**Background**

A university robotics team enters a desert field contest for Mars rovers. It needs a remotely driven wheeled rover with a manipulator arm, to carry and fetch objects, work switches and pick up tools. Students build, drive and repair it themselves, often far from a workshop. They build two a year: one to compete, one to train on.

**Goals**

- Lift and carry 5 kg.
- Pick up from the ground, and work a panel 1.3 m high, both at least 0.2 m ahead of the front wheels.
- Grip objects up to 65 mm wide, and turn a knob any number of turns.
- Use the arm at full reach, loaded, on ground sloping 10°.
- Drive at 0.7 m/s. Climb 20° with the load, and stand there without power.
- Keep every wheel on the ground with one wheel on a 200 mm rock. Pass over a 300 mm rock between the wheels.
- Turn on the spot.
- Run 1 h at a mean 300 W.

**Constraints**

- Contest rule: 50 kg at most, without payload.
- Contest rule: one red button on the outside stops all motion. The arm must not drop.
- Pass a 1.2 m gate, also with the wheels turned.
- Use the team's battery: 25.9 V, 20 Ah, 210 x 120 x 75 mm, 3.6 kg.
- The radio antenna's tip stands at least 1.0 m above ground, with no metal round it.
- Dust, sun, 40 °C and showers.
- A wheel drive can be changed in the field in 15 minutes with hand tools.
- Materials and bought parts: about 6,000 US dollars a rover. The team's own labour is free, but tooling is not.

# The design

## What the ground and the load ask for

With payload the rover weighs 55 kg, or 540 N. On a 20° slope, with rolling resistance at 0.15 of the wheel load, it needs 540 x (0.342 + 0.141) = 261 N. If the lower pair of wheels does 70% of that, each gives 91 N, or 13.7 N m on a 300 mm tyre.

A wheel also gets knocked sideways by rocks. I take 900 N at the axle.

## Fifty kilograms decides the layout

| Choice | Taken | Rejected | Why |
|---|---|---|---|
| Wheels | four, on two rockers | six, on rocker-bogies | a wheel module is about 4.5 kg; two more add 9 kg |
| Levelling the body | bar across the rear, with two drop links | gear differential | the bar is sawn tube, and nothing passes through the sealed box |
| Steering | one actuator a side, with tie bars | skid steering | skidding needs about 0.8 x 540 x 0.43 = 186 N m; at rated torque the wheels give 400 N x 0.375 = 150 |
| Shoulder, elbow and wrist pitch | linear actuators | gearmotors at the joints | those need large gearboxes and brakes, against the price aim |
| Body | folded sheet on a tube frame | moulded shell | two a year don't pay for a mould |

## Rockers that keep four wheels down

One wheel on a 200 mm rock tilts one rocker against the other by asin(200/860) = 13.4°, or 6.7° each from the body. The bar swings 30° before it lies on its acetal buffer. That moves a link 335 x sin 30° = 167 mm at 495 mm behind the rocker's pivot, which allows about 20°.

A 900 N knock acts 230 mm below the rocker tube's middle and twists it with 207 N m. In 35 x 20 x 1.5 tube that is 207,000 / (2 x 620 x 1.5) = 111 MPa of shear. Aluminium softened by welding would yield, so the rockers are steel. Stress is higher round the welded sleeves, and that needs a test. The same knock bends the 20 mm kingpin where it enters its bush: 900 x 196 / 782 = 226 MPa, where normalised C45 yields at about 305. Below its collar the bending passes through a clamped M12 end with a 9.4 mm neck, and that joint must still be worked out. The rocker's stub axle fares worse, since a rear wheel's axle lies 530 mm behind it and 265 mm below: 900 x √(530² + 265²) / 782 = 682 MPa at the cross tube if its clamped boss takes no share, far beyond that yield. It must be thicker and of quenched and tempered steel. The same knock bends the rocker tube sideways, which must still be worked out too.

## Wheel modules that should brake themselves

Each fork has two legs, a through axle in two 6002 bearings, and a wiper-type worm gearmotor: 15 N m at 50 rpm, 25 N m peak. It is cheap, and it gives 79 W for 228. With about 78% in the motor, the worm has 44%, so it should lock itself. At 69% it would have 50% and could let the rover roll: one must be shaken under the torque of the 20° slope, and if it creeps the motors need brakes, which add mass. Its three screws are reached through 15 mm holes in the rim discs, so the motor comes off with the wheel in place if the holes stand over the screws. A dead motor can lock the wheel elsewhere; then the whole module is changed.

On each side one tie bar is parallel and one crossed, so front and rear wheels turn opposite ways. The kingpins stand over the tyres' centres, so steering only has to twist the contact patches.

## An arm held by screws

| Axis | Needs, N m | Gives, N m |
|---|---|---|
| Wheel, 20° climb | 13.7 | 15 |
| Steering, a side | 0.8 x 270 N x 0.05 m = 11 | 27 at its weakest |
| Base, 10° side slope | 82 x sin 10° = 14 | 24 |
| Shoulder, stretched level | payload 56 + arm 35 = 91 | 2,000 N x 92.4 mm = 185 |
| Elbow, forearm level | payload 37 + arm 16 = 53 | 62 at its weakest |
| Wrist pitch | payload 15 + hand 3 = 18 | 30 at its weakest |
| Wrist roll, load 69 mm off axis | 3.4 | 4 |

The arm's own share uses estimated masses. The elbow and the roll are the tightest arm axes. The elbow never opens beyond a 42° bend, so the reach from shoulder to fingertips is 840 + 297 = 1,137 mm, not the 1,197 mm of the links laid straight.

The base turns on two 6005 bearings 63 mm apart. Their axis lies 70 mm ahead of the shoulder, so the 91 N m there falls to about 82, which puts 1,300 N on each bearing, well inside its static rating of about 6,500 N.

A hollow roll spindle with a slip ring lets the hand turn endlessly. Roll is the one arm axis with a spring-applied brake. Two fingers run on a guide rail, driven by a right- and left-hand screw. At 180 N a finger and a friction of 0.5 they hold 180 N, against the payload's 49 N.

## Materials and processes for two a year

| Pieces | Material | Process and what it asks |
|---|---|---|
| Frame, arm links | 6061 tube and plate | sawn, laser-cut, TIG-welded; bores reamed after welding |
| Rockers, steering cranks | S355 | sawn, laser-cut, turned, welded |
| Box, hood, truss, fingers | 5052 sheet | laser-cut and folded; 1.5 mm box sheet with a 1.5 mm inside radius |
| Rims | 5052 sheet | laser-cut, rolled, welded |
| Fork legs, base block, carriages | 6061 plate and bar | milled |
| Fork crowns, spindles, large gears | 7075 | laser-cut or turned; gears hobbed, hard-anodised |
| Pinions, axles, kingpins, pins | C45 | turned; pinions hobbed and hardened |
| Mast tube | PVC pipe | sawn; lets radio through |
| Camera mount, roll guard, mast foot | PA12 | printed |

Bearings, motors, actuators, drivers, computer, radio, cameras, connectors and tyres are bought.

## Power, stop and cables

The pack feeds a 60 A fuse, an isolator and a contactor. The stop button lies in series with the coils of contactor, precharge relay and roll brake. One press cuts the drives and closes the brake; screws hold the arm's other axes except the base, and the wheels' worms should hold the rover. The base's worm motor gives 7 N m at 16 rpm, or 12 W for 25, which is too good to be sure that it locks: it must be shaken under the side slope's 14 N m, and if the arm slews it needs a brake. A separate 12 V rail keeps the drivers' position counts alive.

Cables end in sealed plugs at the box. Each of the arm's motor plugs has its own key, so a tired student can't swap shoulder and elbow; left and right wheels share a key. Cables cross to each rocker tied under its pivot's boss, where the movement is smallest, and arch over to the forks with slack for steering.

## Building and repairing it

The welded frame comes first and takes the stub axles, then come the two tubs, with a bonded strap behind their seam, then the electrics. The rockers follow, and each finished wheel module slides up into its bushes. Steering, bar and links are next, then the arm from base to hand, and the mast, built aside with its leads. Lid and hood close last. A whole wheel module drops out after one M10 nut, its tie pin and its cable are off.

## Check against the brief

| Target | Verdict |
|---|---|
| 50 kg | missed: the budget is 48 kg, but the pieces add up to about 50.0 kg before cables. The cables must be weighed and more than their weight taken out, first at the 1.3 kg tyres; lighter ones may wear faster |
| Lift 5 kg; arm on 10° | torques met by calculation: every axis in the table has margin. Tipping isn't shown: the wheel loads at full reach, ahead and to the side, must be worked out on the slope, and weight moved if a wheel lifts |
| Ground and 1.3 m, 0.2 m ahead | met: about 0.3 m ahead at the ground with the hand upright; at 1.3 m a little over 0.2 m with the hand level, and about 0.4 m with it rolled over |
| Grip 65 mm; endless turning | met: 76 mm; slip ring |
| 0.7 m/s | met: π x 0.3 x 50/60 = 0.79 m/s |
| 20° climb and hold | torque 13.7 of 15 N m, which is close for a guessed rolling resistance; climb, tyre grip and hold to be tested |
| 200 mm rock under one wheel | met: 6.7° of about 20° |
| 300 mm rock between wheels | met for a rock up to 0.5 m wide, since the right wheels' motors stand inward: the lowest cable under the box is at 352 mm |
| Turn on the spot | to be tested: the ideal angle is 49° and the cranks turn 45°, so the tyres scrub |
| 1 h at 300 W | met: 518 Wh / 300 W = 1.7 h; the team's battery fits its clamp with 1 mm a side |
| Stop; arm must not drop | arm met by layout, except that the base may slew on a slope; that and standing still there to be tested with the wheels' hold; test before each run |
| 1.2 m gate | met: about 1.04 m with wheels turned |
| Antenna tip 1.0 m | met: 1.14 m, inside PVC. On the mast's top the satellite receiver would need a lead beside the antenna, so it sits on a shelf of the mast's foot, 842 - 813 = 29 mm below the antenna. There it sees less sky and lies nearer the motors' currents, so its reception and compass are to be tested |
| Dust, sun, showers, 40 °C | to be tested: gaskets, filtered fan. The clear lid and window, about 0.25 m², can let in some 200 W of sun: the box's temperature must be worked out, and the panes shaded if the fan can't keep up |
| Drive change in 15 minutes | to be tested |
| 6,000 dollars | not costed; served by wiper-type motors, stock actuators, one steering drive a side and no moulds. The parts list must be priced before release |

Weak spots, all open except the second, which lies beyond the brief's 10°:

- The wheel motors' plugs hang 64 mm above the ground, and their cable loops 32 mm. Rocks can reach them, so they need a guard.
- Beyond about a 15° side slope the loaded arm must be drawn in before it slews.
- Only the controller keeps the hand off the wheels and the box. Its limits must be proven on the rover first.
- The 900 N knock also bends the tops of the fork legs. Shared by both legs, it pulls each of their screws with 450 x 184 / (2 x 7.5) = 5,500 N, about as much as M5 screws can be preloaded to. They are therefore M6, with 20.1 / 14.2 = 1.4 times the thread area. This still needs a test, and I accept it only once a fork has stood the knock.

## What comes next

The lighter tyres, the stronger stub axles, the plug guards, and any brakes that the second step asks for, aren't in the model that follows yet. All four steps, and the sums still owed above, hold up its release.

1. Knock a fork with 900 N at the axle.
2. Hang the slope's load on a wheel motor, and the side slope's on the arm's base, and shake both.
3. Put a full set of cables on the scale and pick tyres to suit.
4. Try the satellite receiver and its compass on the mast's foot, with the motors running.

design.py (build123d, millimetres) builds the pieces and their assembly, and ends with product, the parts list, where each made piece names the folder of its shop programs. Part 1 of 5:

FILE: design.py
"""Mongol-Tori Phoenix: a four-wheeled rocker rover with a five-axis arm. It faces -y; its left is +x."""

from math import acos, atan2, cos, degrees, hypot, radians, sin, sqrt, tan

from build123d import *


X, Y, Z = Vector(1, 0, 0), Vector(0, 1, 0), Vector(0, 0, 1)
SIDES = (1, -1)  # left, right
BASE = (Align.CENTER, Align.CENTER, Align.MIN)
PITCH = {3: 0.5, 4: 0.7, 5: 0.8, 6: 1, 8: 1.25, 10: 1.5, 12: 1.75}
CLEAR = {3: 3.4, 4: 4.5, 5: 5.5, 6: 6.6, 8: 9, 10: 11}
CLINCH_HOLE = {3: 4.2, 4: 5.4, 5: 6.4}
LEAD_IN, SEAT_GRIP, END_TAP = 0.5, 0.02, 19  # a bearing's seat is N7, a small one's M7
SHAFT_PLAY = 0.03  # f7 where a shaft runs, slides or is bonded; no inner ring is pressed, so no press force goes through the balls

# Wheels and forks
TRACK, WHEELBASE = 750, 860
TYRE_D, TYRE_W, TREAD_PITCHES, TREAD_DEPTH, TREAD_GROOVE, TREAD_RIB = 300, 110, 18, 4, 2.5, 18
TREAD_HOLE_D, TREAD_HOLES, TREAD_ROW = 30, 9, 22
RIM_D, RIM_W, RIM_T = 268, 100, 2
DISC_Z, DISC_HOLE_D, DISC_HOLES, DISC_HOLE_R = 42, 58, 6, 82
DISC_ACCESS_D = 15  # for the motor's screws and their key
FORK_GAP, LEG_T, LEG_W, LEG_L = 130, 15, 30, 184
DRIVE_FOOT_R, IDLER_FOOT_R, LEG_BORE = 35, 22, 26
LEG_POCKET_W, LEG_POCKET_FROM, LEG_POCKET_TO, LEG_POCKET_DEPTH = 20, 52, 150, 11
LEG_SCREW_PITCH = 16
WIPER_BOLTS = [(25.4 * cos(radians(a)), 25.4 * sin(radians(a))) for a in (30, 150, 270)]  # wiper motor, 3 x M6 on 50.8
AXLE_D, DRIVE_END_D, DRIVE_END_L, DRIVE_FLAT = 15, 12, 30, 4.5
HUB_D, HUB_PIN_D, HUB_PIN_Z = 24, 5, 58
AXLE_GROOVE_D, AXLE_GROOVE_W, AXLE_TIP = 14.3, 1.1, 3  # DIN 471 15
AXLE_HOLLOW, PIVOT_HOLLOW = (11, 84), (13, 70)  # drilled out where they carry least
CROWN_L, CROWN_W, CROWN_T, CROWN_BOSS_R = 164, 32, 8, 20
CROWN_Z = TYRE_D / 2 + LEG_L
CROWN_TOP = CROWN_Z + CROWN_T
BEARINGS = {6002: (15, 32, 9, 20.4), 6004: (20, 42, 12, 27), 6005: (25, 47, 12, 32), 6804: (20, 32, 7, 23.8)}
SEATS = {number: (d - (SEAT_GRIP if d > 30 else 0.012), w) for number, (_, d, w, _) in BEARINGS.items()}

# Rockers and steering
ROCKER_W, ROCKER_H, ROCKER_WALL, ROCKER_R, ROCKER_L, ROCKER_Z = 35, 20, 1.5, 2.5, 910, 380
ROCKER_TOP, ROCKER_UNDER = ROCKER_Z + ROCKER_H / 2, ROCKER_Z - ROCKER_H / 2
KINGPIN_D, KINGPIN_SPIGOT, KINGPIN_COLLAR_D, KINGPIN_COLLAR_T, KINGPIN_CAP_T, KINGPIN_PLAY, END_PLAY = 20, 14, 34, 4, 4, 0.3, 0.1
KINGPIN_BUSH_D, KINGPIN_BUSH_L, KINGPIN_FLANGE_D, KINGPIN_FLANGE_T, BUSH_FLANGE = 23, 11.5, 30, 1.5, 1  # ISO 3547 flanged bushes
SLEEVE_D, SLEEVE_NECK, SLEEVE_Z = 32, 28, CROWN_TOP + KINGPIN_COLLAR_T + KINGPIN_FLANGE_T
SLEEVE_L = ROCKER_TOP + 1 - SLEEVE_Z
STEER_ARM, STEER_SKEW, STEER_RANGE = 60, 22, 45
PARALLEL_PIN = Vector(-STEER_ARM, 0)
CROSSED_PIN = Vector(-STEER_ARM * cos(radians(STEER_SKEW)), STEER_ARM * sin(radians(STEER_SKEW)))
CRANK_Y = {1: -152, -1: 52}
TIE_W, TIE_T, TIE_EYE_R, TIE_PIN_D, TIE_PIN_THREAD, TIE_BUSH_D, TIE_FLANGE = 16, 8, 11, 10, 8, 14, 2
RAM_ANCHOR, RAM_PIN, RAM_Z, RAM_EYE_T = Vector(45, 402), Vector(56, 4), 357, 9.6
CRANK_BOSS_D, CRANK_BOSS_H, CRANK_BOSS_SPIGOT = 20, TIE_T + TIE_FLANGE, 14  # brings the actuator's pin up to its eye
CRANK_WINDOWS, LUG_T = [((-34, 0), 14), ((31, -6), 18)], 8
PIVOT_Y, PIVOT_D, PIVOT_HOUSING_D, PIVOT_HOUSING_L = -100, 20, 50, 52
PIVOT_Z = ROCKER_TOP + PIVOT_HOUSING_D / 2
PIVOT_TAIL_X, PIVOT_BOLTS_X = 220, (235, 262)
CHEEK_T, CHEEK_L = 3, 110

# Frame
TUBE, TUBE_WALL, CROSS_WALL = 25, 2, 3
FRAME_TOP, FRAME_UNDER = PIVOT_Z + TUBE / 2, PIVOT_Z - TUBE / 2
BOX_W, BOX_FRONT, BOX_SEAM, BOX_REAR = 600, -200, 128, 345
CROSS_L, RAIL_X, SPINE_NOSE = BOX_W + 4, (BOX_W - TUBE) / 2, -274
FRONT_TUBE_Y, REAR_TUBE_Y = BOX_FRONT + TUBE / 2, BOX_REAR - TUBE / 2
FRONT_FIX_X, SIDE_FIX_Y, REAR_FIX_X = 170, (100, 160), 150
POST, POST_Y, POST_TOP = 30, 394, 810

# Differential
BAR_L, BAR_H, BAR_W, BAR_Z, BAR_ARM, BAR_SWING = 700, 30, 15, 690, 335, 30
BRACKET_W, BRACKET_T, BRACKET_UP, BRACKET_DOWN = 84, 8, 24, 48
BUFFER_T, BUFFER_CREST, BUFFER_SLEEVE_D, BUFFER_SCREWS = 16, 10, 8, [(s * 22, -40) for s in SIDES]
BRACKET_Y = POST_Y - POST / 2 - BRACKET_T
BAR_Y = BRACKET_Y - 1.1 - BAR_W / 2
BALL_D, BALL_W, ROD_END_L, ROD_END_THREAD, LINK_D, LINK_THREAD = 16, 20, 36, 14, 10, 22
LINK_FOOT_Y, LINK_LUG_T = 395, 6
LINK_HEAD = [Vector(s * BAR_ARM, BAR_Y + BAR_W / 2 + BALL_W / 2, BAR_Z) for s in SIDES]
LINK_FOOT = [Vector(s * TRACK / 2, LINK_FOOT_Y, PIVOT_Z) for s in SIDES]
LINK_L = (LINK_HEAD[0] - LINK_FOOT[0]).length

# Box
SHEET, BEND_R, BOX_H, LIP, CORNER_GAP, ROOF_SLOPE = 1.5, 1.5, 130, 22, 0.5, 14
FOLD = SHEET + BEND_R
FLOOR_Z = FRAME_TOP + SHEET
WELL_W, WELL_BACK, REAR_LIP = 110, -60, 19
WELL_X, WELL_Y = WELL_W / 2 - SHEET, WELL_BACK - SHEET  # the faces that line the arm's well
SEAM_GAP, STRAP_T, STRAP_LAP = 2, 1, 11  # the seam between the tubs is filled with sealant
LID_T, LID_INSET, LID_SCREW_IN, LID_WASHER_T = 3, 5, 14, 0.8
GASKET_T, GASKET_GAP, COVER_SPACER_D = 3, 2, 9  # closed-cell foam, squeezed by a third onto spacers
LID_RAIL_W, LID_RAIL_H, LID_RAIL_X = 40, 10, (57, 172)  # lid and hood meet on it, over one gasket: the joint is a gutter that drains to the sides
LID_END, LAP_START = BOX_SEAM - 18, BOX_SEAM - 16.5
LIP_X, FRONT_LIP_Y, RAIL_SCREW_Y = BOX_W / 2 - LID_SCREW_IN, BOX_FRONT + LID_SCREW_IN, LID_END - 10
WELL_LIP_X, WELL_LIP_Y = WELL_X + LID_SCREW_IN, WELL_Y + LID_SCREW_IN
SIDE_SCREWS = [(s * LIP_X, FRONT_LIP_Y + (RAIL_SCREW_Y - FRONT_LIP_Y) * k / 3) for s in SIDES for k in (1, 2, 3)]  # the lid's screws stand 115 apart at most
PANEL_SCREWS = [(s * x, FRONT_LIP_Y) for s in SIDES for x in ((WELL_LIP_X + LIP_X) / 2, LIP_X)]
WELL_SCREWS = [(s * WELL_LIP_X, y) for s in SIDES for y in (FRONT_LIP_Y, (FRONT_LIP_Y + WELL_LIP_Y) / 2, WELL_LIP_Y)] + [(0, WELL_LIP_Y)]
RAIL_SCREWS, LAP_SCREWS = ([(s * x, y) for s in SIDES for x in LID_RAIL_X] for y in (RAIL_SCREW_Y, LAP_START + 7))
LID_SCREWS = SIDE_SCREWS + PANEL_SCREWS + WELL_SCREWS + RAIL_SCREWS
HOOD_L, HOOD_OVER, HOOD_SCREW_FROM, HOOD_SCREW_PITCH = (BOX_REAR - BOX_SEAM) / cos(radians(ROOF_SLOPE)), 3, 12, 100
EAVES_SCREWS = [(s * LIP_X, HOOD_SCREW_FROM + k * HOOD_SCREW_PITCH) for s in SIDES for k in (0, 1)]
RIDGE_SCREWS = [(s * x, HOOD_SCREW_FROM + 2 * HOOD_SCREW_PITCH) for s in SIDES for x in (100, 193, LIP_X)]
HOOD_SCREWS = EAVES_SCREWS + RIDGE_SCREWS
WINDOW_W, WINDOW_FROM, WINDOW_TO, WINDOW_LAP, WINDOW_T, TAPE_T = 470, 12, 194, 9, 2, 1
LIGHT_L, LIGHT_U, LIGHT_PITCH = 180, 210, 150
LIGHT_LEAD_U, LIGHT_SLOT = 207, (14, 6)  # under the light, for its lead and plug; the gasket passes behind it
LIGHT_SCREWS = [(s * LIGHT_PITCH / 2, LIGHT_U) for s in SIDES]
SOCKET_D, SOCKET_BACK, PLUG_END = 16, 14, 38  # keyed and sealed circular connectors
SOCKET_ROW_Y, SOCKET_ROW_FROM, SOCKET_PITCH = -50, 45, 40  # under the floor, with 21 between the rings and 20.5 to the nearest tube
SOCKET_ROWS = [("roll", "gripper", "hand camera", "left front", "left rear", "left steering"), ("base", "shoulder", "wrist", "right steering", "right front", "right rear")]
FLOOR_SOCKETS = {name: (s * (SOCKET_ROW_FROM + k * SOCKET_PITCH), SOCKET_ROW_Y) for s, row in zip(SIDES, SOCKET_ROWS) for k, name in enumerate(row)}
WELL_SOCKETS = {"elbow": (21, 100), "depth camera": (-21, 100)}
REAR_SOCKETS = {"GNSS": (45, 115), "antenna": (45 + SOCKET_PITCH, 115), "charge": (60, 40)}
KEY_STEP, KEYED = 30, ("Front wheel", "Rear wheel", "Steering", "Base", "Shoulder", "Elbow", "Wrist", "Roll", "Gripper")  # each has its second key one step further round
VENT_W, VENT_L, VENT_PITCH, VENT_Z = 4, 70, 9, 50
STOP_AT, PANEL_HOLE, PANEL_KEY_W, PANEL_KEY_R = (-261, 120), 22.3, 3.2, 13  # on the hood, 100 clear of the bar; IEC 60947-5-1 panel hole with its key
ISOLATOR_AT, ISOLATOR_D, ISOLATOR_L, ISOLATOR_FLANGE, ISOLATOR_PITCH, ISOLATOR_STUDS = (115, 40), 44, 28, 56, 44, 24
FAN_AT, FAN, FAN_T, FAN_PITCH, FAN_FILTER_T, FAN_MAT_D, FAN_MAT_T = (-60, 135), 60, 15, 50, 3, 57, 4.5

# What the box holds: length, width, height and places
UNITS = {"Arm driver": (110, 70, 26, [(150, -143), (-150, -143)]), "Wheel driver": (80, 65, 26, [(200, 50), (-200, 50)]),
         "Computer": (110, 100, 45, [(-205, 195)]), "Radio": (110, 50, 25, [(-205, 285)]),
         "Converter": (70, 50, 30, [(210, 170)]), "Contactor": (50, 50, 55, [(225, 235)]), "Main fuse": (60, 26, 22, [(215, 279)]), "Tap fuses": (28, 40, 22, [(159, 240)]),
         "Precharge relay": (26, 26, 26, [(135, 156)]), "Precharge resistor": (50, 20, 14, [(68, 156)]), "Charge fuse": (30, 20, 14, [(180, 308)])}
EAR, EAR_T = 6, 3
UNIT_SCREWS = [(x + s * (length / 2 + EAR), y) for length, _, _, places in UNITS.values() for x, y in places for s in SIDES]
BATTERY, BATTERY_Y, CLAMP_W, CLAMP_FOOT, CLAMP_SKIRT = (210, 120, 75), 235, 70, 22, 20
BATTERY_PLUG, BATTERY_PLUG_Y, BATTERY_PLUG_Z = (22, 14, 20), -46, 50
CUSHION_T, CUSHION_GAP, FILTER_T = 3, 2, 5  # the cushion's foam is squeezed by a third
CLAMP_SCREWS = [(s * (BATTERY[0] / 2 + 15), y) for s in SIDES for y in (-22, 22)]
BOARD_T, STANDOFF_L, BOARD_EDGE = 1.6, 10, 5
POWER_BOARD, POWER_AT, CONTROL_BOARD, CONTROL_AT = (130, 90), (72, 40), (110, 80), (-75, 40)
POWER_PORTS = {"plus": (11, 30), "minus": (-11, 30), "right wheels": (-39, -33), "right arm": (-13, -33), "left arm": (13, -33), "left wheels": (39, -33), "precharge": (-13, 9), "sense": (45, 6)}
CONTROL_PORTS = {"usb": (-32, 40), "fan": (-14, 33), "stop": (-1, 33), "coil": (18, 33), "supply": (37, 33), "sense": (31, 9), "light": (-38, -33),
                 "right wheels": (-23, -33), "right arm": (-7, -33), "left arm": (9, -33), "left wheels": (25, -33), "brake": (39, -33)}

# Cables cross to a rocker tied under its pivot's boss, where the two turn about each other and nothing passes
WHEEL_CABLE_D, AXIS_CABLE_D, MAST_LEAD_D, BAND_W, BAND_T, BAND_HEAD = 8, 6, 4, 4.8, 1.2, (7, 5, 7.5)
BOSS_D, BOSS_BAND_X, BOSS_LANES = 48, 308, [(-30, WHEEL_CABLE_D), (30, WHEEL_CABLE_D), (50, AXIS_CABLE_D)]  # degrees from below, toward the steering actuator
ROCKER_BAND_Y, ROCKER_LANES = (-230, 25, 150, 280), [(-3, WHEEL_CABLE_D), (4.5, AXIS_CABLE_D)]  # heights on the tube's inner face
MOTOR_BAND_Y, LEG_LANE = 112, (-(LEG_W + WHEEL_CABLE_D) / 2, FORK_GAP / 2 + 10)
POST_BAND_Z, POST_LANE = (630, 730), (12.5, (POST + MAST_LEAD_D) / 2)  # behind the post, on either side of the bar's pin

# Mast
MAST_D, MAST_WALL, MAST_TOP, MAST_FLANGE, MAST_SPIGOT, MAST_CAP_T, SHELF_L = 35, 2, 1210, 6, 40, 10, 60
MAST_Z = POST_TOP + MAST_FLANGE
MAST_L = MAST_TOP - MAST_CAP_T - MAST_Z
PATCH, PATCH_T, PATCH_X, PATCH_SEAT, ANTENNA_D, ANTENNA_L = 25, 7, -40, 3, 12, 300

# Arm base
BLOCK_FOOT_T, BLOCK_PLAY, BEAM_SLEEVE_D = 10, 1, 16  # the block stands free between the beams, and its foot is bolted up against them
BASE_Y, BLOCK, BLOCK_Z, BLOCK_H, BLOCK_BORE, BLOCK_BOLT_Y, PLATE_SCREW = -235, 60, FRAME_UNDER - BLOCK_FOOT_T, 75, 43, 22, 24
BLOCK_TOP = BLOCK_Z + BLOCK_H
SPINE_X = (BLOCK + TUBE) / 2 + BLOCK_PLAY
SPINE_SIDE = SPINE_X + TUBE / 2
BASE_MODULE, BASE_TEETH, BASE_PINION_TEETH, BASE_GEAR_T, BACKLASH = 1.5, 63, 17, 12, 0.1
BASE_CENTRES = BASE_MODULE * (BASE_TEETH + BASE_PINION_TEETH) / 2
BASE_PLATE_T, SPINDLE_STEP, SPINDLE_FLANGE_D, SPINDLE_FLANGE_T, SPINDLE_PILOT = 4, 5.5, 74, 8, 20
BASE_MOTOR_SCREWS = [(x, y) for x in (-31, 13) for y in (-13, 13)]
BASE_SHAFT_D, BASE_PINION_HUB_D, BASE_PINION_HUB = 10, 21, 8.5
BASE_KEY, BASE_KEY_L, BASE_KEY_Z, KEY_FLOOR, KEYWAY_TO = 3, 16, 7, 3.2, 6.4  # DIN 6885
GUARD_GAP, GUARD_WALL, GUARD_BOSS_R = 1.5, 2, 4.5
BASE_GUARD_H, BASE_GUARD_ROOM, BASE_GUARD_WALL, BASE_GUARD_BOSS_R, STEADY_D, STEADY_L = 31.5, 23, 3, 5, 12, 9  # its bush steadies the end of the pinion's shaft
SENSOR_D, SENSOR_PITCH, SENSOR_L, SENSOR_GAP, MAGNET_D, MAGNET_T = 5, 0.5, 25, 1, 4, 2  # home switches
BASE_HOME = Vector(-35, -24.5)
BASE_STOPS = [(Y * 43).rotate(Axis.Z, s * 82) for s in SIDES]  # met 3 degrees past the range
TURRET_STOP = Vector(0, SPINDLE_FLANGE_D / 2, SPINDLE_STEP + SPINDLE_FLANGE_T / 2)
GEAR_Z = BLOCK_TOP + SPINDLE_STEP + SPINDLE_FLANGE_T
TURRET_Z, TURRET_T, TURRET_X, TURRET_FOOT, TURRET_SCREW_Y = GEAR_Z + BASE_GEAR_T, 8, 11.5, 36, 26
TURRET_DOWEL_Y, DOWEL_D, DOWEL_L = 12, 4, 12
SHOULDER_AT, SHOULDER_ANCHOR = (70, 112), (0, 49)  # behind the base axis, above the gear

# Upper arm and forearm: along the link, and square to it
UPPER_L, UPPER_LEAN, UPPER_RAIL_X, RAIL_OVER, SHOULDER_LEVER = 440, 25, 21, 20, 350
GUSSET_T, GUSSET_TO, ELBOW_ANCHOR = 4, 150, (20, 75)
WEB_T, WEB_W, WEB_FROM, WEB_TO = 3, 66, 160, 300
FORE_L, FORE_DROP, FORE_W, FORE_PLATE_T, ELBOW_LEVER = 460, 27, 74.8, 3, 68
FORE_RAIL_H, FORE_RAIL_FROM, FORE_RAIL_TO, FORE_RAIL_DROP = 20, 50, 420, 12
TRUSS_T, TRUSS_H, TRUSS_FLANGE, TRUSS_FROM, TRUSS_TO, TRUSS_BAYS, TRUSS_WEB = 2, 52, 16, 25, 455, 6, 8
TRUSS_SCREWS, TRUSS_SCREW_H = (36, 72, 408, 432), 42
STALK_S, STALK_L, STALK_FOOT, STALK_IN = 240, 89, 5, 7
CONNECTOR_AT, CONNECTOR_L = Vector(357, 7, -29), 76  # in the hand camera's lead, on the left rail
STALK_D, STALK_PITCH, STALK_NUT_H = 6.35, 1.27, 4  # the camera's 1/4-20 UNC tripod thread
PIN_D, PIN_PLAY, PIN_END_PLAY, PIN_HEAD_T, BUSH_D, BUSH_L, BUSH_SLEEVE_D = 12, 0.04, 1, 3, 14, 17, 20
SHOULDER_RANGE, ELBOW_RANGE, WRIST_RANGE, BASE_RANGE = [-43, 67], [-50, 40], [-30, 80], [-67.5, 67.5]
SHOULDER_EYE_W, WIDE_EYE_W, NARROW_EYE_W, WRIST_EYE_W = 39, 25, 22.4, 12

# Wrist and gripper: x across, y up, z forward from the pitch axis
WRIST_DROP, WRIST_ROLL, WRIST_LEVER, WRIST_ANCHOR = 2, 8, 36, (62, 20)
WRIST_PLATE_X, WRIST_PLATE_T, WRIST_HUB_D = 23, 4, 20
ROLL_D, ROLL_FROM, ROLL_TO, ROLL_BORE, ROLL_RECESS = 56, 102, 146, 27, 7
ROLL_SIDE_SCREWS = [(y, z) for y in (-9, 9) for z in (121, 134)]
ROLL_FACE_SCREWS = [(20.5 * cos(radians(a)), 20.5 * sin(radians(a))) for a in (90, 210, 330)]
ROLL_PLATE_T, ROLL_MOTOR_PITCH, ROLL_SHAFT_D, ROLL_SHAFT_L = 3, 22, 6, 13.5
ROLL_KEY, ROLL_KEY_FLOOR, ROLL_KEYWAY_TO = 2, 1.8, 4  # DIN 6885
ROLL_MODULE, ROLL_TEETH, ROLL_PINION_TEETH, ROLL_GEAR_Z, ROLL_GEAR_T = 1, 66, 18, 151, 8
ROLL_CENTRES = ROLL_MODULE * (ROLL_TEETH + ROLL_PINION_TEETH) / 2
SPINDLE_TAIL_Z, SPINDLE_BORE, WIRE_HOLE_Z = 105, 8, 170
ROLL_HOME_Z, ROLL_GEARBOX_L, ROLL_MOTOR_L, ROLL_BRAKE_L = 127.5, 32, 52, 18
PALM_Z, PALM_L, PALM_H, PALM_T, PALM_SCREW = 184, 170, 28, 8, 8
GUIDE_Z, GUIDE_SCREWS = PALM_Z + PALM_T, (-62.5, -12.5, 12.5, 62.5)  # MGN12 rail, pitch 25
CARRIAGE_Z, CARRIAGE_W, CARRIAGE_L, CARRIAGE_UP, CARRIAGE_DOWN, BLOCK_PITCH = GUIDE_Z + 13, 30, 22, 14, 18, 20  # MGN12H block
SCREW_Z, SCREW_LEAD, NUT_D, END_T, END_TO, GRIP_MOTOR_PITCH = CARRIAGE_Z + CARRIAGE_L / 2, 2, 12, 5, 230, 17
FINGER_X, FINGER_SHUT, FINGER_TRAVEL, FINGER_SEAT = 53, 24, 38, 15.5
FINGER_W, FINGER_SLOT, FINGER_T, FINGER_ROOT, FINGER_BEND, FINGER_R = 22, 22.8, 5, 25, 38, 8
FINGER_KNEE, FINGER_L, FINGER_SET, FINGER_TIP = 34, 80, 12, 19
FINGER_SCREWS, FINGER_PINS = ([(-s * 5, 5.5), (s * 5, 16.5)] for s in SIDES)  # the pins carry the grip's moment
FINGER_PIN_D, FINGER_PIN_L = 4, 10
JAW_T, PAD_T, PAD_FROM, VEE_AT, VEE_W, VEE_DEPTH = 15, 3, 52, 67, 20, 5  # the black jaw under the finger is metal, and its edge is faced with rubber in a vee
JOURNAL_D, JOURNAL_BUSH_D, THRUST_T, COUPLING_D, COUPLING_L, GRIP_SHAFT_D = 5, 7, 1, 11, 12, 4  # the lead screw's ends pass through its nuts
PAD_SCREWS = [(-FINGER_SET * (v - FINGER_KNEE) / (FINGER_L - 10 - FINGER_KNEE), v) for v in (46, 58, 70)]
CAMERA, CAMERA_AT, CAMERA_TILT, CAMERA_EAR, MOUNT_SCREW_X = (26, 26, 50), (43, 196), 30, 14, 21
HAND_LEAD_D, CLIP_T, CLIP_W, CLIP_REACH = 3, 1, 8, 6.5  # P-clips hold the hand's leads on the back of the gripper's bar
CLIP_SCREWS = [(46, 9.5), (46, -9.5), (68, -9.5)]


# Sketching and placing


def on(point, z=Z, x=None):
    """A place with its z, and its x if that matters, along the given ways."""
    z = Vector(z).normalized()
    return Location(Plane(Vector(point), x_dir=x or (Y if abs(z.X) > 0.9 else X - z * z.X), z_dir=z))


def spot(place, *point):
    return (place * Pos(*point)).position


def way(place, direction):
    return (place * Pos(direction)).position - place.position


def aimed(start, end, axis):
    """A place at start whose x points at end."""
    return on(start, axis, (end - start).normalized())


def rounded(corners):
    """A face through corners (x, y) or (x, y, radius)."""
    points, ends = [Vector(*c[:2]) for c in corners], []
    for k, (here, corner) in enumerate(zip(points, corners)):
        a, b = (points[k - 1] - here).normalized(), (points[(k + 1) % len(points)] - here).normalized()
        r, half = corner[2] if len(corner) > 2 else 0, acos(max(-1, min(1, a.dot(b)))) / 2
        ends.append([here + a * (r / tan(half)), here + (a + b).normalized() * (r / sin(half) - r), here + b * (r / tan(half))] if r else [here])
    return traced(ends)


def belt(circles):
    """A face whose edge runs anticlockwise round circles (x, y, radius); a negative radius is a hollow, 0 a corner."""
    normals, ends = [], []
    for (x0, y0, r0), (x1, y1, r1) in zip(circles, circles[1:] + circles[:1]):
        normals.append(atan2(y1 - y0, x1 - x0) - acos((r0 - r1) / hypot(x1 - x0, y1 - y0)))
    for k, (x, y, r) in enumerate(circles):
        turn = (normals[k] - normals[k - 1]) % radians(360) - (radians(360) if r < 0 else 0)
        ends.append([Vector(x + r * cos(normals[k - 1] + f * turn), y + r * sin(normals[k - 1] + f * turn)) for f in ((0, 0.5, 1) if r else (0,))])
    return traced(ends)


def traced(ends):
    edges = []
    for here, after in zip(ends, ends[1:] + ends[:1]):
        edges += [Edge.make_three_point_arc(*here)] if len(here) == 3 else []
        edges += [Edge.make_line(here[-1], after[0])] if (here[-1] - after[0]).length > 1e-6 else []
    face = Face(Wire(edges))
    return face if face.normal_at().Z > 0 else -face


def strip(path, t=SHEET, r=BEND_R):
    """The section of a bent sheet that lies to the left of path."""
    points = [Vector(*p) for p in path]
    lefts = [Z.cross(b - a).normalized() for a, b in zip(points, points[1:])]
    near, far = [], []
    for point, a, b in zip(points, lefts[:1] + lefts, lefts + lefts[-1:]):
        turn, other = a.cross(b).Z, point + (a + b) * (t / (1 + a.dot(b)))
        radii = (0, 0) if abs(turn) < 1e-9 else (r + t, r) if turn > 0 else (r, r + t)
        near.append((point.X, point.Y, radii[0]))
        far.append((other.X, other.Y, radii[1]))
    return rounded(near + far[::-1])


def contour(steps, start=0, inside=False):
    """Points (radius, z) along turned steps (diameter, length), with a lead-in on each open edge."""
    points, z, out = [], start, -1 if inside else 1
    for k, (d, length) in enumerate(steps):
        rises = [out * (d - steps[j][0]) / 2 if 0 <= j < len(steps) else 9 for j in (k - 1, k + 1)]
        first, last = [LEAD_IN if rise > 1.6 and length > 2.4 else 0 for rise in rises]
        points += [(d / 2 - out * first, z)] * bool(first) + [(d / 2, z + first), (d / 2, z + length - last)] + [(d / 2 - out * last, z + length)] * bool(last)
        z += length
    return points


def turned(outside, bore=None, start=0):
    """The half section of a turned piece, in the XZ plane."""
    outer = contour(outside, start)
    inner = contour(bore, start, True) if bore else [(0, outer[0][1]), (0, outer[-1][1])]
    return Plane.XZ * rounded(outer + inner[::-1])


def toothed(module, teeth):
    """The outline of a 20 degree spur gear with a tooth on +x."""
    pitch_r, angle = module * teeth / 2, radians(20)
    base_r, tip_r, root_r = pitch_r * cos(angle), pitch_r + module, pitch_r - 1.25 * module
    half = lambda r: radians(90 / teeth) - BACKLASH / 2 / pitch_r + tan(angle) - angle - tan(acos(min(1, base_r / r))) + acos(min(1, base_r / r))
    foot = root_r + 0.3 * module
    flank = [(root_r, half(foot) + 0.25 * module / root_r)] + [(r, half(r)) for r in (foot, pitch_r - module / 2, pitch_r, tip_r)]
    polar = lambda r, a: Vector(r * cos(a), r * sin(a))
    ends = []
    for k in range(teeth):
        rising, falling = ([polar(r, radians(360 * k / teeth) + s * a) for r, a in flank] for s in (-1, 1))
        ends += [rising[:1], rising[1:2], rising[2:], falling[:1:-1], falling[1:2], falling[:1]]
    return traced(ends)


def hole(at, along, d, depth, **more):
    return {"at": Vector(at), "along": Vector(along), "d": d, "depth": depth, "through": True, **more}


def reamed(at, along, d, depth):
    return hole(at, along, d, depth, ream=True)


def sunk(at, along, size, depth):
    """A clearance hole for an ISO 10642 screw."""
    return hole(at, along, CLEAR[size], depth, countersink=round(2.24 * size, 1))


def tapped(at, along, size, depth, through=False, pitch=None):
    return hole(at, along, size, depth, tap=size, pitch=pitch or PITCH[size], through=through)


def magnet_seat(at, along, depth=MAGNET_T):
    return hole(at, along, MAGNET_D + 0.1, depth, through=False)


def drill(holes):
    """Cuts the holes in the piece that is being built. Under a blind thread the drill goes three pitches on."""
    for h in holes:
        r, depth = h["d"] / 2, h["depth"]
        mouth = [(h["countersink"] / 2, 0), (r, h["countersink"] / 2 - r)] if "countersink" in h else [(r, 0)]
        core, under = (r - h["pitch"] / 2, depth + 3 * h["pitch"]) if "tap" in h else (r, depth)
        floor = [(0, depth)] if h["through"] else [(core, depth), (core, under)] * ("tap" in h) + [(0, under + 0.6 * core)]
        place = on(h["at"], h["along"])
        revolve(place * (Plane.XZ * rounded([(0, 0), *mouth, (r, depth), *floor])), Axis(h["at"], h["along"]), mode=Mode.SUBTRACT)


def punch(points, d):
    """Round holes in the sketch that is being drawn."""
    with Locations(*points):
        Circle(d / 2, mode=Mode.SUBTRACT)


def block(x, y, z, mode=Mode.ADD):
    with Locations((x[0], y[0], z[0])):
        Box(x[1] - x[0], y[1] - y[0], z[1] - z[0], align=Align.MIN, mode=mode)


def barrel(at, along, d, length, mode=Mode.ADD):
    with Locations(on(at, along)):
        Cylinder(d / 2, length, align=BASE, mode=mode)


def box_tube(w, h, wall, length, holes=(), r=1):
    """A sawn tube along z."""
    with BuildPart() as tube:
        with BuildSketch():
            RectangleRounded(w, h, r)
            RectangleRounded(w - 2 * wall, h - 2 * wall, r - wall, mode=Mode.SUBTRACT) if r > wall else Rectangle(w - 2 * wall, h - 2 * wall, mode=Mode.SUBTRACT)
        extrude(amount=length)
        drill(holes)
    return tube.part


def spun(outside, bore=None, start=0, holes=()):
    """A turned piece about z."""
    with BuildPart() as piece:
        revolve(turned(outside, bore, start), Axis.Z)
        drill(holes)
    return piece.part


# Wheels and forks

TREAD_SPOTS = [(360 / TREAD_HOLES * (k + 0.5 + s / 4), s * TREAD_ROW) for k in range(TREAD_HOLES) for s in SIDES]


def tread_holes():
    for angle, z in TREAD_SPOTS:
        out = X.rotate(Axis.Z, angle)
        barrel(out * (RIM_D / 2 - 10) + Z * z, out, TREAD_HOLE_D, 30, Mode.SUBTRACT)


def make_tyre():
    r, half = TYRE_D / 2, TYRE_W / 2
    side = [(RIM_D / 2, half), (r - 6, half, 9), (r, half / 2, 60)]
    with BuildPart() as tyre:
        revolve(Plane.XZ * rounded(side + [(a, -b, *c) for a, b, *c in side[::-1]]), Axis.Z)
        for k in range(-2, 3):
            with BuildSketch(Plane.XY.offset(k * TREAD_RIB - TREAD_GROOVE / 2)):
                Circle(r + 1)
                Circle(r - TREAD_DEPTH - 1, mode=Mode.SUBTRACT)
            extrude(amount=TREAD_GROOVE, mode=Mode.SUBTRACT)
        for k in range(-3, 3):  # slanted cuts part each rib into pointed blocks
            with BuildPart(mode=Mode.PRIVATE) as cutter:
                with BuildSketch(Plane.YZ.offset(r - TREAD_DEPTH - 2)):
                    with Locations((0, (k + 0.5) * TREAD_RIB)):
                        Rectangle(2 * TREAD_RIB if abs(k + 0.5) < 2 else 2.4 * TREAD_RIB, TREAD_GROOVE, rotation=30 if k % 2 else -30)
                extrude(amount=10)
            with PolarLocations(0, TREAD_PITCHES, start_angle=k * 120 / TREAD_PITCHES):
                add(cutter.part, mode=Mode.SUBTRACT)
        tread_holes()
    return tyre.part


def make_rim_barrel():
    with BuildPart() as rim:
        with BuildSketch():
            Circle(RIM_D / 2)
            Circle(RIM_D / 2 - RIM_T, mode=Mode.SUBTRACT)
        extrude(amount=RIM_W / 2, both=True)
        tread_holes()
    return rim.part


def make_rim_disc():
    with BuildPart() as disc:
        with BuildSketch():
            Circle(RIM_D / 2 - RIM_T - 0.1)
            punch([(0, 0)], HUB_D + 0.1)
            punch(WIPER_BOLTS, DISC_ACCESS_D)
            with PolarLocations(DISC_HOLE_R, DISC_HOLES):
                Circle(DISC_HOLE_D / 2, mode=Mode.SUBTRACT)
        extrude(amount=RIM_T)
    return disc.part


HUB_NOSE = [(20, 1), (HUB_D, FORK_GAP / 2 - DISC_Z - 1)]
HUB = dict(outside=[*HUB_NOSE, (HUB_D + 2, 2 * DISC_Z), *HUB_NOSE[::-1]], bore=[(AXLE_D, FORK_GAP)], start=-FORK_GAP / 2,
           holes=[hole((HUB_D / 2, 0, HUB_PIN_Z), -X, HUB_PIN_D, HUB_D)])
AXLE_END = FORK_GAP / 2 + BEARINGS[6002][2]
AXLE_CLIP_Z, AXLE_FIT, AXLE_GROOVE = AXLE_END + END_PLAY, AXLE_D - SHAFT_PLAY, (AXLE_GROOVE_D, AXLE_GROOVE_W)
AXLE = dict(outside=[(AXLE_FIT, AXLE_TIP), AXLE_GROOVE, (AXLE_FIT, 2 * AXLE_CLIP_Z), AXLE_GROOVE, (AXLE_FIT, FORK_GAP / 2 + LEG_T - AXLE_CLIP_Z - AXLE_GROOVE_W), (DRIVE_END_D - 0.02, DRIVE_END_L)],
            start=-AXLE_CLIP_Z - AXLE_GROOVE_W - AXLE_TIP)
AXLE_HOLES = [hole((AXLE_D / 2, 0, HUB_PIN_Z), -X, HUB_PIN_D, AXLE_D), hole((0, 0, AXLE["start"]), Z, *AXLE_HOLLOW, through=False)]
FLAT_FROM = FORK_GAP / 2 + LEG_T + 3


def make_wheel_hub():
    return spun(**HUB)


def make_wheel_axle():
    with BuildPart() as axle:
        add(spun(**AXLE, holes=AXLE_HOLES))
        block((-AXLE_D, AXLE_D), (DRIVE_FLAT, AXLE_D), (FLAT_FROM, FLAT_FROM + DRIVE_END_L), Mode.SUBTRACT)
    return axle.part


LEG_TOP_HOLES = [tapped((s * LEG_SCREW_PITCH / 2, LEG_L, LEG_T / 2), -Y, 6, 14) for s in SIDES]
WIPER_HOLES = [sunk((x, y, LEG_T), -Z, 6, LEG_T) for x, y in WIPER_BOLTS]


def leg_outline(foot_r):
    waist = sqrt((foot_r + 15) ** 2 - (LEG_W / 2 + 15) ** 2) + 1
    return belt([(0, 0, foot_r), (LEG_W / 2 + 15, waist, -15), (LEG_W / 2, LEG_L, 0), (-LEG_W / 2, LEG_L, 0), (-LEG_W / 2 - 15, waist, -15)])


def leg(foot_r, holes):
    seat_d, seat_w = SEATS[6002]
    with BuildPart() as piece:
        extrude(leg_outline(foot_r), LEG_T)
        revolve(Plane.XZ * rounded([(0, 0), (LEG_BORE / 2, 0), (LEG_BORE / 2, LEG_T - seat_w), (seat_d / 2, LEG_T - seat_w), (seat_d / 2, LEG_T - LEAD_IN),
                                    (seat_d / 2 + LEAD_IN, LEG_T), (0, LEG_T)]), Axis.Z, mode=Mode.SUBTRACT)
        with BuildSketch(Plane.XY.offset(LEG_T)):
            with Locations((0, (LEG_POCKET_FROM + LEG_POCKET_TO) / 2)):
                SlotCenterToCenter(LEG_POCKET_TO - LEG_POCKET_FROM, LEG_POCKET_W, rotation=90)
        extrude(amount=-LEG_POCKET_DEPTH, mode=Mode.SUBTRACT)
        drill(LEG_TOP_HOLES + holes)
    return piece.part


def make_drive_leg():
    return leg(DRIVE_FOOT_R, WIPER_HOLES)


def make_idler_leg():
    return leg(IDLER_FOOT_R, [])


LEG_SCREWS = [(s * (FORK_GAP + LEG_T) / 2, t * LEG_SCREW_PITCH / 2) for s in SIDES for t in SIDES]
SPIGOT_HOLE = reamed((0, 0, CROWN_T), -Z, KINGPIN_SPIGOT, CROWN_T)
CROWN_HOLES = [SPIGOT_HOLE, *[sunk((x, y, CROWN_T), -Z, 6, CROWN_T) for x, y in LEG_SCREWS], *[tapped(p + Z * CROWN_T, -Z, TIE_PIN_THREAD, CROWN_T, True) for p in (PARALLEL_PIN, CROSSED_PIN)]]
CRANK_HOLES = [SPIGOT_HOLE, *[tapped(p + Z * CROWN_T, -Z, TIE_PIN_THREAD, CROWN_T, True) for p in (PARALLEL_PIN, -CROSSED_PIN)]]


def make_fork_crown():
    with BuildPart() as crown:
        with BuildSketch():
            RectangleRounded(CROWN_L, CROWN_W, 2)
            Circle(CROWN_BOSS_R)
            with Locations(CROSSED_PIN):
                Circle(TIE_EYE_R)
        extrude(amount=CROWN_T)
        drill(CROWN_HOLES)
    return crown.part


KINGPIN_L = SLEEVE_L + 2 * KINGPIN_FLANGE_T + KINGPIN_PLAY
KINGPIN_TAIL = [(12, 8), (9.4, 3), (KINGPIN_SPIGOT - 0.02, CROWN_T - 0.5)]  # M12, its relief, and the spigot in the crown
KINGPIN = dict(outside=[*KINGPIN_TAIL, (KINGPIN_COLLAR_D, KINGPIN_COLLAR_T), (KINGPIN_D - SHAFT_PLAY, KINGPIN_L), (7.8, 2.5), (10, 15.5)], start=-sum(n for _, n in KINGPIN_TAIL))
KINGPIN_CAP = dict(outside=[(KINGPIN_FLANGE_D, KINGPIN_CAP_T)], bore=[(10.5, KINGPIN_CAP_T)])


def make_kingpin():
    return spun(**KINGPIN)


def make_kingpin_cap():
    return spun(**KINGPIN_CAP)


# Rockers and steering

SLEEVE = dict(outside=[(SLEEVE_D, ROCKER_UNDER - SLEEVE_Z), (SLEEVE_NECK - 0.1, SLEEVE_Z + SLEEVE_L - ROCKER_UNDER)],
              bore=[(KINGPIN_BUSH_D, SLEEVE_L)])
PIVOT_HOUSING = dict(outside=[(PIVOT_HOUSING_D, PIVOT_HOUSING_L)], bore=[SEATS[6004], (38.5, PIVOT_HOUSING_L - 24), SEATS[6004]])
HOUSING_X = (TRACK - PIVOT_HOUSING_L) / 2
PIVOT_AXLE_L = HOUSING_X + PIVOT_HOUSING_L - 1.5 - PIVOT_TAIL_X  # short of the outer bearing's face, so the end screw clamps the stack
PIVOT_AXLE = dict(outside=[(PIVOT_D - SHAFT_PLAY, CROSS_L / 2 - PIVOT_TAIL_X), (PIVOT_D - 0.01, PIVOT_AXLE_L - CROSS_L / 2 + PIVOT_TAIL_X)],
                  holes=[*[hole((PIVOT_D / 2, 0, x - PIVOT_TAIL_X), -X, CLEAR[6], PIVOT_D) for x in PIVOT_BOLTS_X], tapped((0, 0, PIVOT_AXLE_L), -Z, 8, END_TAP),
                         hole((0, 0, 0), Z, *PIVOT_HOLLOW, through=False)])
PIVOT_BOSS = dict(outside=[(BOSS_D, 30), (42, HOUSING_X - CROSS_L / 2 - 32), (26, 2)], bore=[(PIVOT_D + 0.1, HOUSING_X - CROSS_L / 2)])
PIVOT_SPACER = dict(outside=[(25, PIVOT_HOUSING_L - 24)], bore=[(PIVOT_D + 0.2, PIVOT_HOUSING_L - 24)])
END_WASHER = dict(outside=[(27, 4)], bore=[(8.5, 4)])


def rocker_holes(side):
    return [hole((0, ROCKER_H / 2, ROCKER_L / 2 + y), -Y, SLEEVE_NECK, ROCKER_H) for y in (-WHEELBASE / 2, CRANK_Y[side], WHEELBASE / 2)]


def make_left_rocker_tube():
    return box_tube(ROCKER_W, ROCKER_H, ROCKER_WALL, ROCKER_L, rocker_holes(1), ROCKER_R)


def make_right_rocker_tube():
    return box_tube(ROCKER_W, ROCKER_H, ROCKER_WALL, ROCKER_L, rocker_holes(-1), ROCKER_R)


def make_kingpin_sleeve():
    return spun(**SLEEVE)


def make_pivot_housing():
    return spun(**PIVOT_HOUSING)


def make_pivot_axle():
    return spun(**PIVOT_AXLE)


def make_pivot_boss():
    return spun(**PIVOT_BOSS)


def make_pivot_spacer():
    return spun(**PIVOT_SPACER)


def make_end_washer():
    return spun(**END_WASHER)


def make_pivot_cheek():
    foot, knee = ROCKER_UNDER + 4 - PIVOT_Z, ROCKER_TOP - 4 - PIVOT_Z
    side = [(CHEEK_L / 2, foot, 2), (CHEEK_L / 2, knee, 4), (PIVOT_HOUSING_D / 2 + 5, -5, 2)]
    with BuildPart() as cheek:
        with BuildSketch():
            add(rounded(side + [(-x, y, r) for x, y, r in side[::-1]]))
            punch([(0, 0)], PIVOT_HOUSING_D + 0.1)
        extrude(amount=CHEEK_T)
    return cheek.part


RAM_LUG_HOLES = [tapped((RAM_ANCHOR.X, 0, LUG_T), -Z, TIE_PIN_THREAD, LUG_T, True)]
CRANK_BOSS = dict(outside=[(CRANK_BOSS_SPIGOT - 0.2, CROWN_T - 1), (CRANK_BOSS_D, CRANK_BOSS_H)], start=1 - CROWN_T)
CRANK_BOSS_HOLES = [tapped((0, 0, CRANK_BOSS_H), -Z, TIE_PIN_THREAD, CRANK_BOSS_H + CROWN_T - 1, True)]
LINK_LUG_HOLES = [hole((0, 0, LINK_LUG_T), -Z, 6.2, LINK_LUG_T)]


def make_actuator_lug():
    with BuildPart() as lug:
        extrude(belt([(-8, -15, 3), (RAM_ANCHOR.X, 0, TIE_EYE_R), (-8, 15, 3)]), LUG_T)
        drill(RAM_LUG_HOLES)
    return lug.part


def make_link_lug():
    with BuildPart() as lug:
        extrude(belt([(-16, ROCKER_TOP - PIVOT_Z, 0), (16, ROCKER_TOP - PIVOT_Z, 0), (0, 0, 10)]), LINK_LUG_T)
        drill(LINK_LUG_HOLES)
    return lug.part


def make_steering_crank():
    with BuildPart() as crank:
        with BuildSketch():
            hub = (0, 0, KINGPIN_COLLAR_D / 2 + 1)
            add(belt([hub, (PARALLEL_PIN.X, PARALLEL_PIN.Y, TIE_EYE_R)]))
            add(belt([hub, (-CROSSED_PIN.X, -CROSSED_PIN.Y, TIE_EYE_R), (RAM_PIN.X, RAM_PIN.Y, CRANK_BOSS_D / 2 + 4)]))
            punch([RAM_PIN], CRANK_BOSS_SPIGOT)
            for at, d in CRANK_WINDOWS:
                punch([at], d)
        extrude(amount=CROWN_T)
        drill(CRANK_HOLES)
    return crank.part


def make_crank_boss():
    return spun(**CRANK_BOSS, holes=CRANK_BOSS_HOLES)


KINGPINS = [Vector(s * TRACK / 2, e * WHEELBASE / 2, CROWN_TOP) for s in SIDES for e in (-1, 1)]  # left front, left rear, right front, right rear
CRANKS = [Vector(s * TRACK / 2, CRANK_Y[s], CROWN_TOP) for s in SIDES]
TIES = [(CRANKS[0] - CROSSED_PIN, KINGPINS[0] + CROSSED_PIN), (CRANKS[0] + PARALLEL_PIN, KINGPINS[1] + PARALLEL_PIN),
        (CRANKS[1] - PARALLEL_PIN, KINGPINS[2] - PARALLEL_PIN), (CRANKS[1] + CROSSED_PIN, KINGPINS[3] - CROSSED_PIN)]


def tie_holes(k):
    return [reamed((x, 0, TIE_T), -Z, TIE_BUSH_D, TIE_T) for x in (0, (TIES[k][1] - TIES[k][0]).length)]


def tie_bar(k):
    length = (TIES[k][1] - TIES[k][0]).length
    with BuildPart() as bar:
        with BuildSketch():
            Rectangle(length, TIE_W, align=(Align.MIN, Align.CENTER))
            with Locations((0, 0), (length, 0)):
                Circle(TIE_EYE_R)
        extrude(amount=TIE_T)
        drill(tie_holes(k))
    return bar.part


def make_left_front_tie_bar():
    return tie_bar(0)


def make_left_rear_tie_bar():
    return tie_bar(1)


def make_right_front_tie_bar():
    return tie_bar(2)


def make_right_rear_tie_bar():
    return tie_bar(3)


# Frame and differential. A frame tube runs along z from its inner or front end, with y up.

def one_wall(distances, along, size, head, width=TUBE):
    """A screw's head passes the near wall and bears on the far one, so the tube is not squeezed."""
    return [h for z in distances for h in (hole(Z * z - along * (width / 2), along, head, TUBE_WALL + 1), hole(Z * z + along * (width / 2), -along, size, TUBE_WALL + 1))]


def upright(distances):
    return one_wall(distances, Y, CLEAR[5], 10.5)


def crosswise(distances):
    return [hole((TUBE / 2, 0, z), -X, CLEAR[6], TUBE) for z in distances]


VENT = [hole((0, -TUBE / 2, 30), Y, 3, TUBE_WALL)]  # lets the air out in welding
BEHIND_CROSS, AHEAD_OF_CROSS = PIVOT_Y + TUBE / 2, PIVOT_Y - TUBE / 2
AXLE_SEATS = [hole((0, 0, CROSS_L / 2 * (1 + s)), -Z * s, PIVOT_D, CROSS_L / 2 - PIVOT_TAIL_X + 3, ream=True, through=False) for s in SIDES]  # in all four walls, after welding
TUBES = {"cross tube": (TUBE, TUBE, CROSS_WALL, CROSS_L, crosswise(CROSS_L / 2 + s * x for s in SIDES for x in PIVOT_BOLTS_X) + AXLE_SEATS),
         "arm beam": (TUBE, TUBE, TUBE_WALL, AHEAD_OF_CROSS - SPINE_NOSE, [hole((0, TUBE / 2, BASE_Y + s * BLOCK_BOLT_Y - SPINE_NOSE), -Y, BEAM_SLEEVE_D, TUBE) for s in SIDES]),
         "front tube": (TUBE, TUBE, TUBE_WALL, BOX_W / 2 - SPINE_SIDE, upright([FRONT_FIX_X - SPINE_SIDE])),
         "short rail": (TUBE, TUBE, TUBE_WALL, AHEAD_OF_CROSS - BOX_FRONT - TUBE, VENT),
         "side rail": (TUBE, TUBE, TUBE_WALL, BOX_REAR - TUBE - BEHIND_CROSS, upright(y - BEHIND_CROSS for y in SIDE_FIX_Y)),
         "rear tube": (TUBE, TUBE, TUBE_WALL, RAIL_X, upright([REAR_FIX_X - TUBE / 2])),
         "backbone": (TUBE, TUBE, TUBE_WALL, POST_Y - POST / 2 - BEHIND_CROSS, VENT),
         "post": (POST, POST, TUBE_WALL, POST_TOP - FRAME_UNDER, [reamed((0, POST / 2, BAR_Z - FRAME_UNDER), -Y, PIN_D, POST), hole((0, POST / 2, POST_TOP - MAST_SPIGOT / 2 - FRAME_UNDER), -Y, CLEAR[4], POST)]),
         "differential bar": (BAR_H, BAR_W, TUBE_WALL, BAR_L, [hole((0, BAR_W / 2, BAR_L / 2), -Y, BUSH_SLEEVE_D, BAR_W), *one_wall([BAR_L / 2 + s * BAR_ARM for s in SIDES], -Y, 6.2, 10.1, BAR_W)]),
         "upper arm rail": (BAR_H, BAR_W, TUBE_WALL, UPPER_L + 2 * RAIL_OVER, [hole((0, BAR_W / 2, RAIL_OVER + s), -Y, BUSH_SLEEVE_D, BAR_W) for s in (0, SHOULDER_LEVER, UPPER_L)]),
         "forearm rail": (FORE_RAIL_H, BAR_W, TUBE_WALL, FORE_RAIL_TO - FORE_RAIL_FROM, [])}


def make_cross_tube():
    return box_tube(*TUBES["cross tube"])


def make_arm_beam():
    return box_tube(*TUBES["arm beam"])


def make_front_tube():
    return box_tube(*TUBES["front tube"])


def make_short_rail():
    return box_tube(*TUBES["short rail"])


def make_side_rail():
    return box_tube(*TUBES["side rail"])


def make_rear_tube():
    return box_tube(*TUBES["rear tube"])


def make_backbone():
    return box_tube(*TUBES["backbone"])


def make_post():
    return box_tube(*TUBES["post"])

def make_differential_bar():
    return box_tube(*TUBES["differential bar"])


BEAM_SLEEVE = dict(outside=[(BEAM_SLEEVE_D - 0.1, TUBE)])  # welded through the beam and dressed flush
BEAM_SLEEVE_HOLES = [tapped((0, 0, 0), Z, 8, TUBE, True)]
PIVOT_SLEEVE = dict(outside=[(BUSH_SLEEVE_D - 0.1, BAR_W)], bore=[(BUSH_D, BAR_W)])  # welded through a tube and dressed flush, so that its bush bears all along
BRACKET_HOLES = [reamed((0, 0, BRACKET_T), -Z, PIN_D, BRACKET_T), *[tapped((x, y, BRACKET_T), -Z, 6, BRACKET_T, True) for x, y in BUFFER_SCREWS]]
BUFFER_HOLES = [hole((x, y, BUFFER_T), -Z, BUFFER_SLEEVE_D + 0.1, BUFFER_T) for x, y in BUFFER_SCREWS]
LINK_ROD_L = LINK_L - 2 * (ROD_END_L - ROD_END_THREAD)
LINK_END = [(8, LINK_THREAD), (6.2, 2.5)]
DROP_LINK = dict(outside=[*LINK_END, (LINK_D, LINK_ROD_L - 2 * LINK_THREAD - 5), *LINK_END[::-1]])


def make_bar_bracket():
    with BuildPart() as bracket:
        with BuildSketch():
            with Locations((0, (BRACKET_UP - BRACKET_DOWN) / 2)):
                RectangleRounded(BRACKET_W, BRACKET_UP + BRACKET_DOWN, 4)
        extrude(amount=BRACKET_T)
        drill(BRACKET_HOLES)
    return bracket.part


def make_bar_buffer():
    """The bar's underside comes to lie flat on one of its slopes."""
    slope = lambda x: -x * tan(radians(BAR_SWING)) - BAR_H / 2 / cos(radians(BAR_SWING))
    half = [(BRACKET_W / 2, -BRACKET_DOWN, 2), (BRACKET_W / 2, slope(BRACKET_W / 2), 2), (BUFFER_CREST, slope(BUFFER_CREST), 4)]
    with BuildPart() as buffer:
        extrude(rounded(half + [(-x, y, r) for x, y, r in half[::-1]]), BUFFER_T)
        drill(BUFFER_HOLES)
    return buffer.part


def make_beam_sleeve():
    return spun(**BEAM_SLEEVE, holes=BEAM_SLEEVE_HOLES)


def make_pivot_sleeve():
    return spun(**PIVOT_SLEEVE)


def make_drop_link():
    return spun(**DROP_LINK)


PIN_CLIP = (9, 18.5, 1.1)  # DIN 6799: groove, outside, thickness
PIN_STACKS = {"bar": POST + BRACKET_T + BUSH_L, "shoulder": 2 * (UPPER_RAIL_X - BUSH_FLANGE + BUSH_L), "elbow": FORE_W + 2 * FORE_PLATE_T,
              "turret": 2 * (TURRET_X + TURRET_T), "lever": 2 * (WRIST_PLATE_X + WRIST_PLATE_T)}
PIN_GRIPS = {kind: stack + PIN_END_PLAY for kind, stack in PIN_STACKS.items()}  # room for the coats and for what is bent or welded


def pin_steps(kind):
    """A headed pin: the head lies under z = 0, the E-clip's groove at the end of the grip."""
    groove, _, clip_t = PIN_CLIP
    return dict(outside=[(PIN_D + 4, PIN_HEAD_T), (PIN_D - PIN_PLAY, PIN_GRIPS[kind]), (groove, clip_t + 0.1), (PIN_D - PIN_PLAY, 2.5)], start=-PIN_HEAD_T)


def make_bar_pin():
    return spun(**pin_steps("bar"))


def make_shoulder_pin():
    return spun(**pin_steps("shoulder"))


def make_elbow_pin():
    return spun(**pin_steps("elbow"))


def make_turret_pin():
    return spun(**pin_steps("turret"))


def make_lever_pin():
    return spun(**pin_steps("lever"))


# Box. The tubs stand on z = 0, in the rover's x and y.

FLAT_X = BOX_W / 2 - FOLD
ROOF = Location((0, BOX_SEAM, BOX_H), (ROOF_SLOPE, 0, 0))
TUB_SCREWS = [(s * x, y) for x, y in ((FRONT_FIX_X, FRONT_TUBE_Y), (RAIL_X, SIDE_FIX_Y[0]), (RAIL_X, SIDE_FIX_Y[1]), (REAR_FIX_X, REAR_TUBE_Y)) for s in SIDES]
BATTERY_SCREWS = [(x, BATTERY_Y + y) for x, y in CLAMP_SCREWS]
FAN_SCREWS = [(FAN_AT[0] + s * FAN_PITCH / 2, FAN_AT[1] + t * FAN_PITCH / 2) for s in SIDES for t in SIDES]
FAN_SLOTS = [(FAN_AT[0], FAN_AT[1] + k * VENT_PITCH * 0.8, 50 - 2 * k * k) for k in range(-3, 4)]
ISOLATOR_SCREWS = [(ISOLATOR_AT[0] + s * ISOLATOR_PITCH / 2, ISOLATOR_AT[1] + t * ISOLATOR_PITCH / 2) for s in SIDES for t in SIDES]
SOCKET_HOLE = SOCKET_D + 0.3
REAR_WALL_HOLES = [(*ISOLATOR_AT, ISOLATOR_D + 1), *[(x, z, SOCKET_HOLE) for x, z in REAR_SOCKETS.values()], *[(x, z, CLEAR[4]) for x, z in FAN_SCREWS + ISOLATOR_SCREWS]]
REAR_START, REAR_END, RIDGE_FROM = BOX_SEAM + SEAM_GAP, BOX_REAR - SHEET, HOOD_L - REAR_LIP
ROOF_LIP = (SEAM_GAP + CORNER_GAP, RIDGE_FROM - CORNER_GAP)
NOSE, LIP_START, FLANGE_X = BOX_FRONT + SHEET, BOX_FRONT + LIP + CORNER_GAP, WELL_X + LIP
WALL_H, UNDER_LIP = BOX_H - FOLD, BOX_H - SHEET  # where a wall's bend begins, and how high it goes where another piece lies on it


def board_holes(size):
    return [(s * (size[0] / 2 - BOARD_EDGE), t * (size[1] / 2 - BOARD_EDGE)) for s in SIDES for t in SIDES]


STANDOFFS = [(at[0] + x, at[1] + y) for size, at in ((POWER_BOARD, POWER_AT), (CONTROL_BOARD, CONTROL_AT)) for x, y in board_holes(size)]
FLOOR_HOLES = [(x, y, d) for places, d in ((TUB_SCREWS, CLINCH_HOLE[5]), (UNIT_SCREWS + BATTERY_SCREWS, CLINCH_HOLE[4]), (STANDOFFS, CLINCH_HOLE[3]), (FLOOR_SOCKETS.values(), SOCKET_HOLE)) for x, y in places]


def mirrored(half):
    """The face through corners on the left and their like on the right."""
    return rounded(half + [(-x, *rest) for x, *rest in half[::-1]])


def floor_sketch(start, end):
    """The arm's well has no floor: it drains, and cables come up through it."""
    with BuildSketch() as floor:
        add(mirrored([(WELL_X, WELL_Y), (WELL_X, start)] * (start < WELL_Y) + [(FLAT_X, start), (FLAT_X, end)]))
        for x, y, d in FLOOR_HOLES:
            if start < y < end:
                punch([(x, y)], d)
    return floor.sketch


def make_front_tub():
    side = BOX_W / 2
    with BuildPart() as tub:
        extrude(Plane.XZ.offset(-BOX_SEAM) * strip([(FLAT_X, 0), (side, 0), (side, BOX_H), (side - LIP, BOX_H)]), BOX_SEAM - LIP_START)
        extrude(Plane.XZ.offset(-BOX_SEAM) * strip([(FLAT_X, 0), (side, 0), (side, WALL_H)]), BOX_SEAM - NOSE)
        block((side - SHEET, side), (BOX_FRONT + FOLD, BOX_FRONT + LIP), (WALL_H, UNDER_LIP))
        mirror(about=Plane.YZ)
        extrude(floor_sketch(NOSE, BOX_SEAM), SHEET)
        drill(hole((x, y, BOX_H), -Z, CLINCH_HOLE[4], SHEET) for x, y in SIDE_SCREWS)
    return tub.part


def front_panel(side):
    """One side of the front wall, folded back to line the arm's well."""
    with BuildPart() as panel:
        extrude(Plane.XY.offset(SHEET) * strip([(WELL_X, WELL_Y), (WELL_X, BOX_FRONT), (FLANGE_X, BOX_FRONT)]), UNDER_LIP - SHEET)
        block((WELL_X + FOLD, BOX_W / 2), (BOX_FRONT, NOSE), (0, WALL_H))
        extrude(Plane.YZ.offset(BOX_W / 2) * strip([(BOX_FRONT + LIP, BOX_H), (BOX_FRONT, BOX_H), (BOX_FRONT, WALL_H)]), FLANGE_X + CORNER_GAP - BOX_W / 2, dir=X)
        drill(hole((x, y, BOX_H), -Z, CLINCH_HOLE[4], SHEET) for x, y in PANEL_SCREWS if x > 0)
        if side < 0:
            mirror(about=Plane.YZ, mode=Mode.REPLACE)
    return panel.part


def make_left_front_panel():
    return front_panel(1)


def make_right_front_panel():
    return front_panel(-1)
